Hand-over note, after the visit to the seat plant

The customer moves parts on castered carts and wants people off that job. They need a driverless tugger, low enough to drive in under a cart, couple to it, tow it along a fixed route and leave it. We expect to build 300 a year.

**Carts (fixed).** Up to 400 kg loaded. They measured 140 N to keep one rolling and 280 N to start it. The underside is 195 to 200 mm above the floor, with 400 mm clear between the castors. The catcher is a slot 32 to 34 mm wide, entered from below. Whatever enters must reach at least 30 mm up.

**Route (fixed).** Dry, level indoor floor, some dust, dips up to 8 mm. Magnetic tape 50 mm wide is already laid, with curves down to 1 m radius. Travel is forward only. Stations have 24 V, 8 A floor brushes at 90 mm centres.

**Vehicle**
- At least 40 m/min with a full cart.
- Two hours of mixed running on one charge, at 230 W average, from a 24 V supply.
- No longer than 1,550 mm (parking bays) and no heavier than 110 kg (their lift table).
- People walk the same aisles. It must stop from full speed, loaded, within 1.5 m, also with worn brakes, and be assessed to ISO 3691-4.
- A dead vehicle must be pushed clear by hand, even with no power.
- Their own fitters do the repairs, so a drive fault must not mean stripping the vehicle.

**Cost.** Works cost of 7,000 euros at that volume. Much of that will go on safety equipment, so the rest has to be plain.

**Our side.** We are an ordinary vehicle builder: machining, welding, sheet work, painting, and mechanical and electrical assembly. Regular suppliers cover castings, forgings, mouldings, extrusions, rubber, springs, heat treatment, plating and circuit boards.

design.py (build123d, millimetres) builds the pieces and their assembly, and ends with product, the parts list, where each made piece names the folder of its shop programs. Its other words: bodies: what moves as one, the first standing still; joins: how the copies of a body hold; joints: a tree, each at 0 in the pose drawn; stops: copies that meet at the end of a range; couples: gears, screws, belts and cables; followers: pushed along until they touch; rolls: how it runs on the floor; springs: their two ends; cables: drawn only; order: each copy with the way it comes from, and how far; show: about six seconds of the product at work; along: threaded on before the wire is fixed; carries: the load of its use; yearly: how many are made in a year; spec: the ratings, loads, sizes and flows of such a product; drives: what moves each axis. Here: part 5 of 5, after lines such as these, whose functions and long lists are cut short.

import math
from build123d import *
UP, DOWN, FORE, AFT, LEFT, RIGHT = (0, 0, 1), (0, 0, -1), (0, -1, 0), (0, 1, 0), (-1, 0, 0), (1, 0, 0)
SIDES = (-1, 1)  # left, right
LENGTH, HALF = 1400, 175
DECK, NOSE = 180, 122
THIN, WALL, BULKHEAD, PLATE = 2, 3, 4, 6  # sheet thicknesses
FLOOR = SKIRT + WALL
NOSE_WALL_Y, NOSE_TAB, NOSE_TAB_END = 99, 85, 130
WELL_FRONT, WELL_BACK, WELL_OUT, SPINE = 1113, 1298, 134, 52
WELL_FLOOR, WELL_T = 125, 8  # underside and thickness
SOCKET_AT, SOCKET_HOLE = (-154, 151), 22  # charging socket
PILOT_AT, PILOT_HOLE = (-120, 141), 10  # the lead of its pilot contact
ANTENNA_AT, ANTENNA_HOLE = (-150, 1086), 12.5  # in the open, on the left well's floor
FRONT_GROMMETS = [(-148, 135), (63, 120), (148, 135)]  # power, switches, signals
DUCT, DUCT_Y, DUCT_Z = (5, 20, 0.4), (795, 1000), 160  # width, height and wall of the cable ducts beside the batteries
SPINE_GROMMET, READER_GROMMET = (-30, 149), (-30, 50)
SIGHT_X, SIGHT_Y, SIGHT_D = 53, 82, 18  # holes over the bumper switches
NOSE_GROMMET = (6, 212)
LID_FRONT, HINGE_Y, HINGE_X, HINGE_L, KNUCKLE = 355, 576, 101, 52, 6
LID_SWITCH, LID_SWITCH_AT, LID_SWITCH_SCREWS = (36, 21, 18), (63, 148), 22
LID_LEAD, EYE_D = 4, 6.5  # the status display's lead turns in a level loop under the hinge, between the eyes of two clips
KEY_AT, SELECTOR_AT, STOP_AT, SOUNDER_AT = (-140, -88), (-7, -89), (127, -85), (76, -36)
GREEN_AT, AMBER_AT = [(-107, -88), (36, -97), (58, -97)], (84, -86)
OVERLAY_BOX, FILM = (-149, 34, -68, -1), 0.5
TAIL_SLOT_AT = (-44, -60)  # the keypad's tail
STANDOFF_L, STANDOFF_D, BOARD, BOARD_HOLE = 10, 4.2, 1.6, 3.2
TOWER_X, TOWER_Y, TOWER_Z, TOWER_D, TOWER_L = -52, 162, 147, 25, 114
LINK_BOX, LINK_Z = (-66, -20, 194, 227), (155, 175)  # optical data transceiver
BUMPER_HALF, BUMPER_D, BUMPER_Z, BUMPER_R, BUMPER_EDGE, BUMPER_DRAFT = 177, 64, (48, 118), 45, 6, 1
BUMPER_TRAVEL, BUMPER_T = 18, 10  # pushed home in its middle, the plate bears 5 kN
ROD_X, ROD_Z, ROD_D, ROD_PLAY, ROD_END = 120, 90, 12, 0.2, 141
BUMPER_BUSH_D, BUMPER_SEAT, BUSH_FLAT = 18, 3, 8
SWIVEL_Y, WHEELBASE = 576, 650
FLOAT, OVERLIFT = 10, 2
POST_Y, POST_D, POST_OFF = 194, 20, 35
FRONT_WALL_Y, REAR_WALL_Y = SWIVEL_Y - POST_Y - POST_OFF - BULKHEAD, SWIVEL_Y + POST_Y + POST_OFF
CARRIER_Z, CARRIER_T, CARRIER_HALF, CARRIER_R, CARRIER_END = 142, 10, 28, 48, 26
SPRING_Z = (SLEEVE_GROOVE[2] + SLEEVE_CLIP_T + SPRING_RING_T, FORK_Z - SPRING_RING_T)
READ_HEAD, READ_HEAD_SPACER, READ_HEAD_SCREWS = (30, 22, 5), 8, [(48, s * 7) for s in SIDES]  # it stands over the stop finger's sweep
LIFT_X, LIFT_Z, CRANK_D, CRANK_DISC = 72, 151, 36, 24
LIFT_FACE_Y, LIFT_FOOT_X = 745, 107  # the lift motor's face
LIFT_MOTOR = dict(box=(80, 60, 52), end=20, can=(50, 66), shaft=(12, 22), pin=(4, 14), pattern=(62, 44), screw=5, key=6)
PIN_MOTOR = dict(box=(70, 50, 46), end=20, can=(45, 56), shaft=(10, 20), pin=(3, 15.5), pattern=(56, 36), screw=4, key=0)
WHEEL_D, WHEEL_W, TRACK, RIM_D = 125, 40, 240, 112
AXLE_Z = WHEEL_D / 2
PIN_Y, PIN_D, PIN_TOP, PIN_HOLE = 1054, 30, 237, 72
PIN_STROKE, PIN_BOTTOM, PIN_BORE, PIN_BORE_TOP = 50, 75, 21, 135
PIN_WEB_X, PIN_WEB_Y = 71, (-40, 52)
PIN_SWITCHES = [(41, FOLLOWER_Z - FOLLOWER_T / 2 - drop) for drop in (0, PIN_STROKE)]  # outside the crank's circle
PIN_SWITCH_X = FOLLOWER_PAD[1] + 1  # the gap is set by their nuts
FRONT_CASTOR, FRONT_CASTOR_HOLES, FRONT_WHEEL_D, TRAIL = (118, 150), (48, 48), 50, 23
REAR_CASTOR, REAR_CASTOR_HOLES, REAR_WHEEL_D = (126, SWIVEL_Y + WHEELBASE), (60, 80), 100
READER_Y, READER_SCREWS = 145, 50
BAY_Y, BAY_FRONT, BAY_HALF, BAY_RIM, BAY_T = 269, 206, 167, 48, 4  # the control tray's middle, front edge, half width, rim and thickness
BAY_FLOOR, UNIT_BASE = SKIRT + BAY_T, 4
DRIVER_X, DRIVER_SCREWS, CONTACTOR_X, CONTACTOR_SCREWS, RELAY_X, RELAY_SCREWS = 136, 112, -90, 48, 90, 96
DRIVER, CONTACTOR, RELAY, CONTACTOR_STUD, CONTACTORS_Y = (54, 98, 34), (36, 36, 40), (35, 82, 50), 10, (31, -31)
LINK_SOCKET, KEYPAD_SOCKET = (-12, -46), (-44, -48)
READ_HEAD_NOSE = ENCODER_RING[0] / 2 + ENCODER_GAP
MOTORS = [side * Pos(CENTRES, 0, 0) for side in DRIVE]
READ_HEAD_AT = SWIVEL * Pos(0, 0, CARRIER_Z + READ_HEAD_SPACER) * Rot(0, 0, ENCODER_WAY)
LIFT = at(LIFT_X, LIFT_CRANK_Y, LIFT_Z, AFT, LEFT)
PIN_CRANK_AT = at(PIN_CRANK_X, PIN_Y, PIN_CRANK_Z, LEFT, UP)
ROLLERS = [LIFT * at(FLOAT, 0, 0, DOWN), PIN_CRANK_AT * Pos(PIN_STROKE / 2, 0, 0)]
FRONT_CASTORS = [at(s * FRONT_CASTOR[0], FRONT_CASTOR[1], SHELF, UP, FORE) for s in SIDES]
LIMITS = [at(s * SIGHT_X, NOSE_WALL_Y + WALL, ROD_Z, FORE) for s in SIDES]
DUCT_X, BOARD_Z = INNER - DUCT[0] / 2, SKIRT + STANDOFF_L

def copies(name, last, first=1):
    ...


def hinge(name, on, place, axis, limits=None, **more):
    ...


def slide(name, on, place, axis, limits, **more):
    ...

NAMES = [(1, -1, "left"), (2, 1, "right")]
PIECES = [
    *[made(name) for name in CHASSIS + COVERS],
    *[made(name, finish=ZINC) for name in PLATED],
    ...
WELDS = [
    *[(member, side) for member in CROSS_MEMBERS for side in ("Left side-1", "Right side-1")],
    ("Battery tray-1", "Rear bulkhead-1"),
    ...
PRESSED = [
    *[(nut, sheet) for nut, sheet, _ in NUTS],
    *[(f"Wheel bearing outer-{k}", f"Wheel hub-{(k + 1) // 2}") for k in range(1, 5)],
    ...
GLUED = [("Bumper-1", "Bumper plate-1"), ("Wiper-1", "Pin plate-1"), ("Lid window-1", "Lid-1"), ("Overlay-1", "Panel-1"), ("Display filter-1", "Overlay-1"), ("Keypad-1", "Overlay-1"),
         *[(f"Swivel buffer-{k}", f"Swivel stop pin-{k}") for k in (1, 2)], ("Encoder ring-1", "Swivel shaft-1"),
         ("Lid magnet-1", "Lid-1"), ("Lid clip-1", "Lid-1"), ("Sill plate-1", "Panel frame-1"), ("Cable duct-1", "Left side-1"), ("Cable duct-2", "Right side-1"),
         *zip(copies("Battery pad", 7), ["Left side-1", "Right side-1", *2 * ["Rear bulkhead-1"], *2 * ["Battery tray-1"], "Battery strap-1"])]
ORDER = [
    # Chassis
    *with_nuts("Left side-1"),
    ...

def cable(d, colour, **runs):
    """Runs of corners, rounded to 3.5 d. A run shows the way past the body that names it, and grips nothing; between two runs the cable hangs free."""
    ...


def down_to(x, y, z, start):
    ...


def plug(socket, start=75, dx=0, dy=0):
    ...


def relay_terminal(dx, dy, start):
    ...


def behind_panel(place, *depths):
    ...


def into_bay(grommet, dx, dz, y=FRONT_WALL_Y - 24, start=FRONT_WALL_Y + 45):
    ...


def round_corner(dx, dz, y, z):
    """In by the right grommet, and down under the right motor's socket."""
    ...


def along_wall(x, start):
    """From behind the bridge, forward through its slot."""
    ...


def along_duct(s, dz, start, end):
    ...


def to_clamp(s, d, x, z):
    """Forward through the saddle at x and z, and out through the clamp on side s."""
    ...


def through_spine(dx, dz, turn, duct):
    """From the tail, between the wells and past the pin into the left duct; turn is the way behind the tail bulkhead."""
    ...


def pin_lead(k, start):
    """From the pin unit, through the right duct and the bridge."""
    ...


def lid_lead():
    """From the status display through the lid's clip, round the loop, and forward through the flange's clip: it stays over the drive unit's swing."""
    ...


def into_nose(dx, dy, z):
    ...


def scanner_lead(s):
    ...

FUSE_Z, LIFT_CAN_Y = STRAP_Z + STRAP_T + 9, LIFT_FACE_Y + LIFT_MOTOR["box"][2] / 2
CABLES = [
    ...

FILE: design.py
    cable(4, "black", suspension=[*[(READ_HEAD_AT * Pos(READ_HEAD_NOSE + 12, READ_HEAD[1] / 2 + run, READ_HEAD[2] / 2)).position for run in (0, 14)],
                                  (0, SWIVEL_Y - 68, CARRIER_Z + 3), *to_clamp(1, 4, 0, CARRIER_Z + 3)],
          chassis=[(118, 406, 138), (FRONT_GROMMETS[2][0] - 3, 406, FRONT_GROMMETS[2][1] - 5.2), *round_corner(-3, -5.2, 334, 108)[1:], *plug("angle", 70)]),
    cable(5, "grey", chassis=[(LIFT_X + LIFT_MOTOR["can"][0] / 2, LIFT_CAN_Y, 60), (138, LIFT_CAN_Y, 60), (138, LIFT_CAN_Y, 125), *along_wall(136.5, LIFT_FACE_Y - 10),
                              *into_bay(2, 0, 0, FRONT_WALL_Y - 20), (124, 323, 84), (90, 323, 80), (67, 312, 70), *plug("lift", 60)]),
    *[cable(3, "black", chassis=pin_lead(k, (PIN_SWITCH_X + 36, PIN_Y + y, z)) + round_corner(6 - 3 * k, 5.2 * k, 337 - 4 * k, 96) + plug(socket, 62 + 4 * k))
      for k, ((y, z), socket) in enumerate(zip(PIN_SWITCHES, ("pin up", "pin down")))],
    cable(4, "grey", chassis=[*pin_lead(2, (PIN_WEB_X + WALL + (PIN_MOTOR["box"][2] + PIN_MOTOR["can"][0]) / 2, PIN_Y, 60)), *round_corner(3, -5.2, 329, 91), (66, 322, 60), *plug("pin motor", 50)]),
    cable(4, "grey", chassis=[(-23, 645, 170), (125, 645, 170), *along_wall(125, 622), *round_corner(-3, 5.2, 329, 104), *plug("radio", 78)]),
    cable(3, "black", chassis=[*down_to(*ANTENNA_AT, WELL_FLOOR - 6, 104)[::-1], (ANTENNA_AT[0], PIN_Y, 104), *along_duct(-1, -6.5, PIN_Y - 30, DUCT_Y[0] - 20),
                               (-125, 690, 146), (-105, 660, 165), (-79, 660, 165)]),
    cable(LID_LEAD, "grey", **lid_lead()),

    cable(4, "black", chassis=scanner_lead(-1) + plug("scanner")),
    cable(3, "grey", chassis=[(TOWER_X + 9, TOWER_Y, TOWER_Z), (TOWER_X + 17, TOWER_Y, TOWER_Z), *into_nose(-3, -2.5, TOWER_Z), *plug("tower")]),
    cable(4, "black", chassis=[(LINK_BOX[1], NOSE_GROMMET[1] - 2.5, 165), *into_nose(3, -2.5, 165), *plug("transceiver")]),
    cable(4, "black", chassis=[(READER_GROMMET[0], READER_Y + 35, READER_GROMMET[1]), *plug("reader", READER_GROMMET[1])]),

    cable(5, "yellow", chassis=[*plug("safety", 96)[::-1], *relay_terminal(-10, -35, 96)]),
    cable(5, "yellow", chassis=[*plug("safety signals", 56)[::-1], (10, BAY_Y + 2, 56), (55, BAY_Y - 8, 100), *relay_terminal(-10, -14, 100)]),
    cable(4, "black", chassis=scanner_lead(1) + relay_terminal(2, -36, 102)),
    *[cable(4, "yellow", chassis=[*[(s * SIGHT_X, NOSE_WALL_Y + WALL + run, ROD_Z) for run in (24, 30)], (s * SIGHT_X, 158, 102), (s * SIGHT_X, 185 + 5 * s, 102),
                                  *relay_terminal(5 + 5 * s, -18 - 4 * s, 102)]) for s in SIDES],
    cable(4, "yellow", chassis=[*behind_panel((STOP_AT[0] - 9.8, STOP_AT[1]), 35), *relay_terminal(6, 20, 109)]),
    cable(3, "yellow", chassis=[*[(LID_SWITCH_AT[0], FRONT_WALL_Y + BULKHEAD + LID_SWITCH[1] + run, LID_SWITCH_AT[1]) for run in (0, 20)], *into_bay(1, 2, 0, FRONT_WALL_Y - 18, 388), *relay_terminal(-13, 26, 112)]),
    cable(3, "black", chassis=[(SOCKET_AT[0] + 16, WELL_BACK - 14, PILOT_AT[1]), *[(PILOT_AT[0], WELL_BACK + run, PILOT_AT[1]) for run in (-14, 32)], *through_spine(0, -3, 32, -2.5),
                               (-DUCT_X, DUCT_Y[0] - 20, DUCT_Z - 2.5), *along_wall(-156, DUCT_Y[0] - 50), *into_bay(0, 0, 4, FRONT_WALL_Y - 14), *relay_terminal(-4, 37, 139)]),
    *[cable(4, "yellow", chassis=[*relay_terminal(-10, y / 8, 90)[::-1], *down_to(CONTACTOR_X + 12, BAY_Y + y, BAY_FLOOR + CONTACTOR[2], 90)]) for y in CONTACTORS_Y],

    *[cable(4, "grey", chassis=behind_panel(place, depth, depth + 14) + plug(socket, 65))
      for place, depth, socket in [*zip(GREEN_AT + [AMBER_AT], 4 * [30], ("start", "left", "right", "reset")), (SELECTOR_AT, 45, "selector"), (SOUNDER_AT, 16, "sounder")]],
    cable(4, "grey", chassis=behind_panel(LINK_SOCKET, STANDOFF_L + BOARD, 34) + plug("display")),
    cable(0.3, "grey", chassis=behind_panel(TAIL_SLOT_AT, -FILM, 24) + behind_panel(KEYPAD_SOCKET, 24, STANDOFF_L + BOARD)),
]

product = {
    "name": "Low-profile tunnel tugger AGV",
    "yearly": 300,
    "pieces": {name: entry for piece in PIECES for name, entry in piece.items()},
    "bodies": {
        "chassis": [],
        "suspension": ["Carrier-1", "Swivel housing-1", "Encoder head-1", "Cable saddle-1", "Lift hook-1", *copies("Sleeve screw", 8),
                       *[c for name in ("Housing screw", "Clamp screw", "Post bush") for c in copies(name, 4)],
                       *[c for name in ("Swivel bearing outer", "Housing circlip", "Swivel stop pin", "Swivel buffer", "Saddle screw", "Hook screw", "Encoder spacer", "Encoder screw",
                                        "Cable clamp", "Sleeve", "Bush spacer", "Bush circlip", "Sleeve circlip", "Lower spring ring") for c in copies(name, 2)]],
        "swivel": ["Swivel shaft-1", "Rocker pin-1", "Rocker stop pin-1", "Swivel shim-1", "Stop finger-1", "Swivel circlip-1", "Encoder ring-1", "Cable bush-1",
                   *copies("Window insert", 2), *copies("Swivel bearing inner", 2)],
        "rocker": ["Sensor bracket-1", "Guide sensor-1", *copies("Wheel bearing inner", 4), *copies("Motor screw", 8), *copies("Sensor bracket screw", 4),
                   *[c for name in ("Side plate", "Cross plate", "Rocker bush", "Stub axle", "Axle nut", "Axle circlip", "Drive motor", "Chain", "Chain guard", "Guide sensor screw") for c in copies(name, 2)]],
        **{f"{side} wheel": [f"Wheel hub-{k}", f"Tyre-{k}", f"Hub circlip-{k}", f"Wheel sprocket-{k}", *copies("Wheel bearing outer", 2 * k, 2 * k - 1), *copies("Sprocket screw", 6 * k, 6 * k - 5)] for k, _, side in NAMES},
        **{f"{side} motor": [f"Drive motor shaft-{k}", f"Shaft key-{k}", f"Motor sprocket-{k}", *copies("Sprocket set screw", 2 * k, 2 * k - 1)] for k, _, side in NAMES},
        "lift": ["Lift crank-1", "Lift motor shaft-1", "Lift cross pin-1", "Lift bearing inner-1", "Roller stud-1"],
        "lift roller": ["Roller-1"],
        "tow pin": ["Tow pin-1", "Pin follower-1", "Follower screw-1"],
        "pin crank": ["Pin crank-1", "Pin motor shaft-1", "Crank cross pin-1", "Roller stud-2", "Roller nut-1"],
        "pin roller": ["Roller-2"],
        **{f"{side} rear wheel": [f"Rear wheel-{k}"] for k, _, side in NAMES},
        **{f"{side} castor": [f"Castor fork-{k}"] for k, _, side in NAMES},
        **{f"{side} castor wheel": [f"Castor wheel-{k}"] for k, _, side in NAMES},
        "bumper": ["Bumper-1", "Bumper plate-1", *copies("Bumper rod", 2), *copies("Bumper screw", 2)],
        **{f"{side} plunger": [f"Bumper switch plunger-{k}"] for k, _, side in NAMES},
        "lid": ["Lid-1", "Lid window-1", "Lid magnet-1", "Lid clip-1", "Status display-1", *copies("Lid leaf", 2), *copies("Status display screw", 4)],
    },
    "joins": [*[[*pair, "weld"] for pair in WELDS], *[[*pair, "press"] for pair in PRESSED], *[[*pair, "glue"] for pair in GLUED],
              *[[f"Tyre-{k}", f"Wheel hub-{k}", "overmould"] for k in (1, 2)]],

    "joints": [
        slide("suspension", "chassis", (0, SWIVEL_Y, CARRIER_Z), UP, [-FLOAT, FLOAT + OVERLIFT]),
        # No motor turns the swivel: the two wheels steer it by their difference in speed, within 85 degrees by the encoder, and their brakes hold it
        hinge("swivel", "suspension", (0, SWIVEL_Y, CARRIER_Z), UP, [-90, 90]),
        # The rocker is free at any height and follows the floor; on a flat floor it can only tilt with the wheels lifted
        hinge("rocker", "swivel", (0, SWIVEL_Y, AXLE_Z), AFT, [-2, 2], holds_by="load", after={"lift": 90}),
        *[hinge(f"{side} wheel", "rocker", (s * TRACK / 2, SWIVEL_Y, AXLE_Z), RIGHT) for _, s, side in NAMES],
        *[hinge(f"{side} motor", "rocker", MOTORS[k - 1].position, RIGHT) for k, _, side in NAMES],
        hinge("lift", "chassis", LIFT.position, AFT, [-90, 90]),
        hinge("lift roller", "lift", ROLLERS[0].position, AFT),
        slide("tow pin", "chassis", (0, PIN_Y, DECK), UP, [-PIN_STROKE, 0]),
        hinge("pin crank", "chassis", PIN_CRANK_AT.position, RIGHT, [0, 180]),
        hinge("pin roller", "pin crank", ROLLERS[1].position, RIGHT),
        *[hinge(f"{side} rear wheel", "chassis", (s * REAR_CASTOR[0], REAR_CASTOR[1], REAR_WHEEL_D / 2), RIGHT) for _, s, side in NAMES],
        *[hinge(f"{side} castor", "chassis", FRONT_CASTORS[k - 1].position, UP) for k, _, side in NAMES],
        *[hinge(f"{side} castor wheel", f"{side} castor", (s * FRONT_CASTOR[0], FRONT_CASTOR[1] + TRAIL, FRONT_WHEEL_D / 2), RIGHT) for _, s, side in NAMES],
        # Struck at a corner, the bumper also turns by up to 2 degrees in its oval bushes, and still presses the nearer switch in by 5
        slide("bumper", "chassis", (0, BUMPER_D, ROD_Z), AFT, [0, BUMPER_TRAVEL]),
        *[slide(f"{side} plunger", "chassis", LIMITS[k - 1].position, AFT, [0, BUMPER_TRAVEL]) for k, _, side in NAMES],
        hinge("lid", "chassis", (0, HINGE_Y, DECK), LEFT, [0, 179], holds_by="hand"),
    ],
    "stops": [
        {"joint": "suspension", "at": -FLOAT, "between": ["Sleeve-1", "Post bracket-1"]},
        {"joint": "suspension", "at": FLOAT + OVERLIFT, "between": ["Sleeve-1", "Post bracket-1"]},
        *[{"joint": "swivel", "at": 90 * s, "between": ["Stop finger-1", f"Swivel buffer-{k}"]} for k, s, _ in NAMES],
        *[{"joint": "rocker", "at": 2 * s, "between": ["Cross plate-1", "Rocker stop pin-1"]} for s in SIDES],
        {"joint": "bumper", "at": 0, "between": ["Bumper rod-1", "Bumper bush-1"]},
        {"joint": "bumper", "at": BUMPER_TRAVEL, "between": ["Bumper plate-1", "Bumper bush-1"]},
        {"joint": "lid", "at": 0, "between": ["Lid-1", "Left side-1"]},
        {"joint": "lid", "at": 179, "between": ["Lid window-1", "Middle cover-1"]},
    ],
    "couples": [{"follows": f"{side} motor", "drive": f"{side} wheel", "between": [f"Motor sprocket-{k}", f"Wheel sprocket-{k}"], "belt": f"Chain-{k}"} for k, _, side in NAMES],
    "followers": [
        {"joint": "suspension", "between": ["Lift hook-1", "Roller-1"], "toward": -1},
        {"joint": "tow pin", "between": ["Pin follower-1", "Roller-2"], "toward": 1},
        *[{"joint": f"{side} plunger", "between": [f"Bumper switch plunger-{k}", "Bumper plate-1"], "toward": -1} for k, _, side in NAMES],
    ],
    "springs": [
        *[{"copy": f"Post spring-{k}", "from": ["suspension", [0, SWIVEL_Y + s * POST_Y, SPRING_Z[0]]], "to": ["chassis", [0, SWIVEL_Y + s * POST_Y, SPRING_Z[1]]]} for k, s, _ in NAMES],
        {"copy": "Pin spring-1", "from": ["chassis", [0, PIN_Y, FLOOR]], "to": ["tow pin", [0, PIN_Y, PIN_BORE_TOP]]},
        *[{"copy": f"Bumper spring-{k}", "from": ["bumper", [s * ROD_X, BUMPER_D, ROD_Z]], "to": ["chassis", [s * ROD_X, NOSE_WALL_Y - BUMPER_SEAT, ROD_Z]]} for k, s, _ in NAMES],
    ],
    # Wheels: 0.32 N m x 20 x 18/15 at 85 %; 3000 rpm / 24 gives 49 m/min and 210 N of steady pull, 350 N at the peak.
    # 600 N lie on them, so the steady pull needs a friction of 0.35 and the peak one of 0.6: a dry floor.
    # 265 N lie on the rear wheels and 74 on the castors: 195 N across the pin heel the body, and 185 skid it while it brakes.
    # A route's curves, of 1 m radius or more, swing the cart by 45 degrees at most, and are run at 0.25 m/s, which asks 25 N. A safety stop there adds 130 N, and the steady pull 150.
    # The peak pull needs the drivers' FULL line, which the controller raises only once the encoder has read straight for 3 m, when the cart trails in line.
    # Lift: 735 N, rated 1060 for dirt and a tight spring, ask 12 N m on a throw of 10. Pin: 160 N under a cart that leans with 210 ask 4 N m on a throw of 25. Both worms lock themselves.
    "drives": [
        *[{"joint": f"{side} wheel", "by": [f"Drive motor-{k}", f"Drive motor shaft-{k}"], "rated": 6.5, "peak": 11, "speed": 750, "brake": True} for k, _, side in NAMES],
        {"joint": "lift", "by": ["Lift gearbox-1", "Lift motor shaft-1"], "rated": 16, "peak": 24, "speed": 48},
        {"joint": "pin crank", "by": ["Pin gearbox-1", "Pin motor shaft-1"], "rated": 5, "peak": 7.5, "speed": 120},
    ],
    "rolls": {"along": FORE, "wheels": [wheel for k, _, side in NAMES for wheel in ([f"{side} wheel", f"Tyre-{k}"], [f"{side} rear wheel", f"Rear wheel-{k}"], [f"{side} castor wheel", f"Castor wheel-{k}"])]},
    "carries": [{"on": ["Tow pin-1"], "newtons": 350, "way": AFT}],  # the peak pull on a 400 kg cart, whose own castors bear its weight
    "cables": CABLES,
    "order": ORDER,
    "show": [
        {"move": {"pin crank": 180}, "seconds": 1.5},
        {"move": {"roll": 500}, "seconds": 1},
        {"move": {"pin crank": 0}, "seconds": 1.5},
        {"move": {"roll": 900, "swivel": 45}, "seconds": 1},
        {"move": {"roll": 1300, "swivel": -45}, "seconds": 1.2},
        {"move": {"roll": 1500, "swivel": 0}, "seconds": 0.8},
        {"move": {"lift": 90}, "seconds": 1.9},
    ],
    "spec": {"size": [LENGTH, 2 * BUMPER_HALF, PIN_TOP], "volts": 24, "watts": 230, "run_hours": 2,
             "work": [{"drive": "pin crank", "by": "motor", "out": "tow pin", "travel": PIN_STROKE, "newtons": 160, "rated": 5000},
                      {"drive": "lift", "by": "motor", "out": "suspension", "travel": 2 * FLOAT, "newtons": 1060, "rated": 16000}],
             "grams": 97000},
}
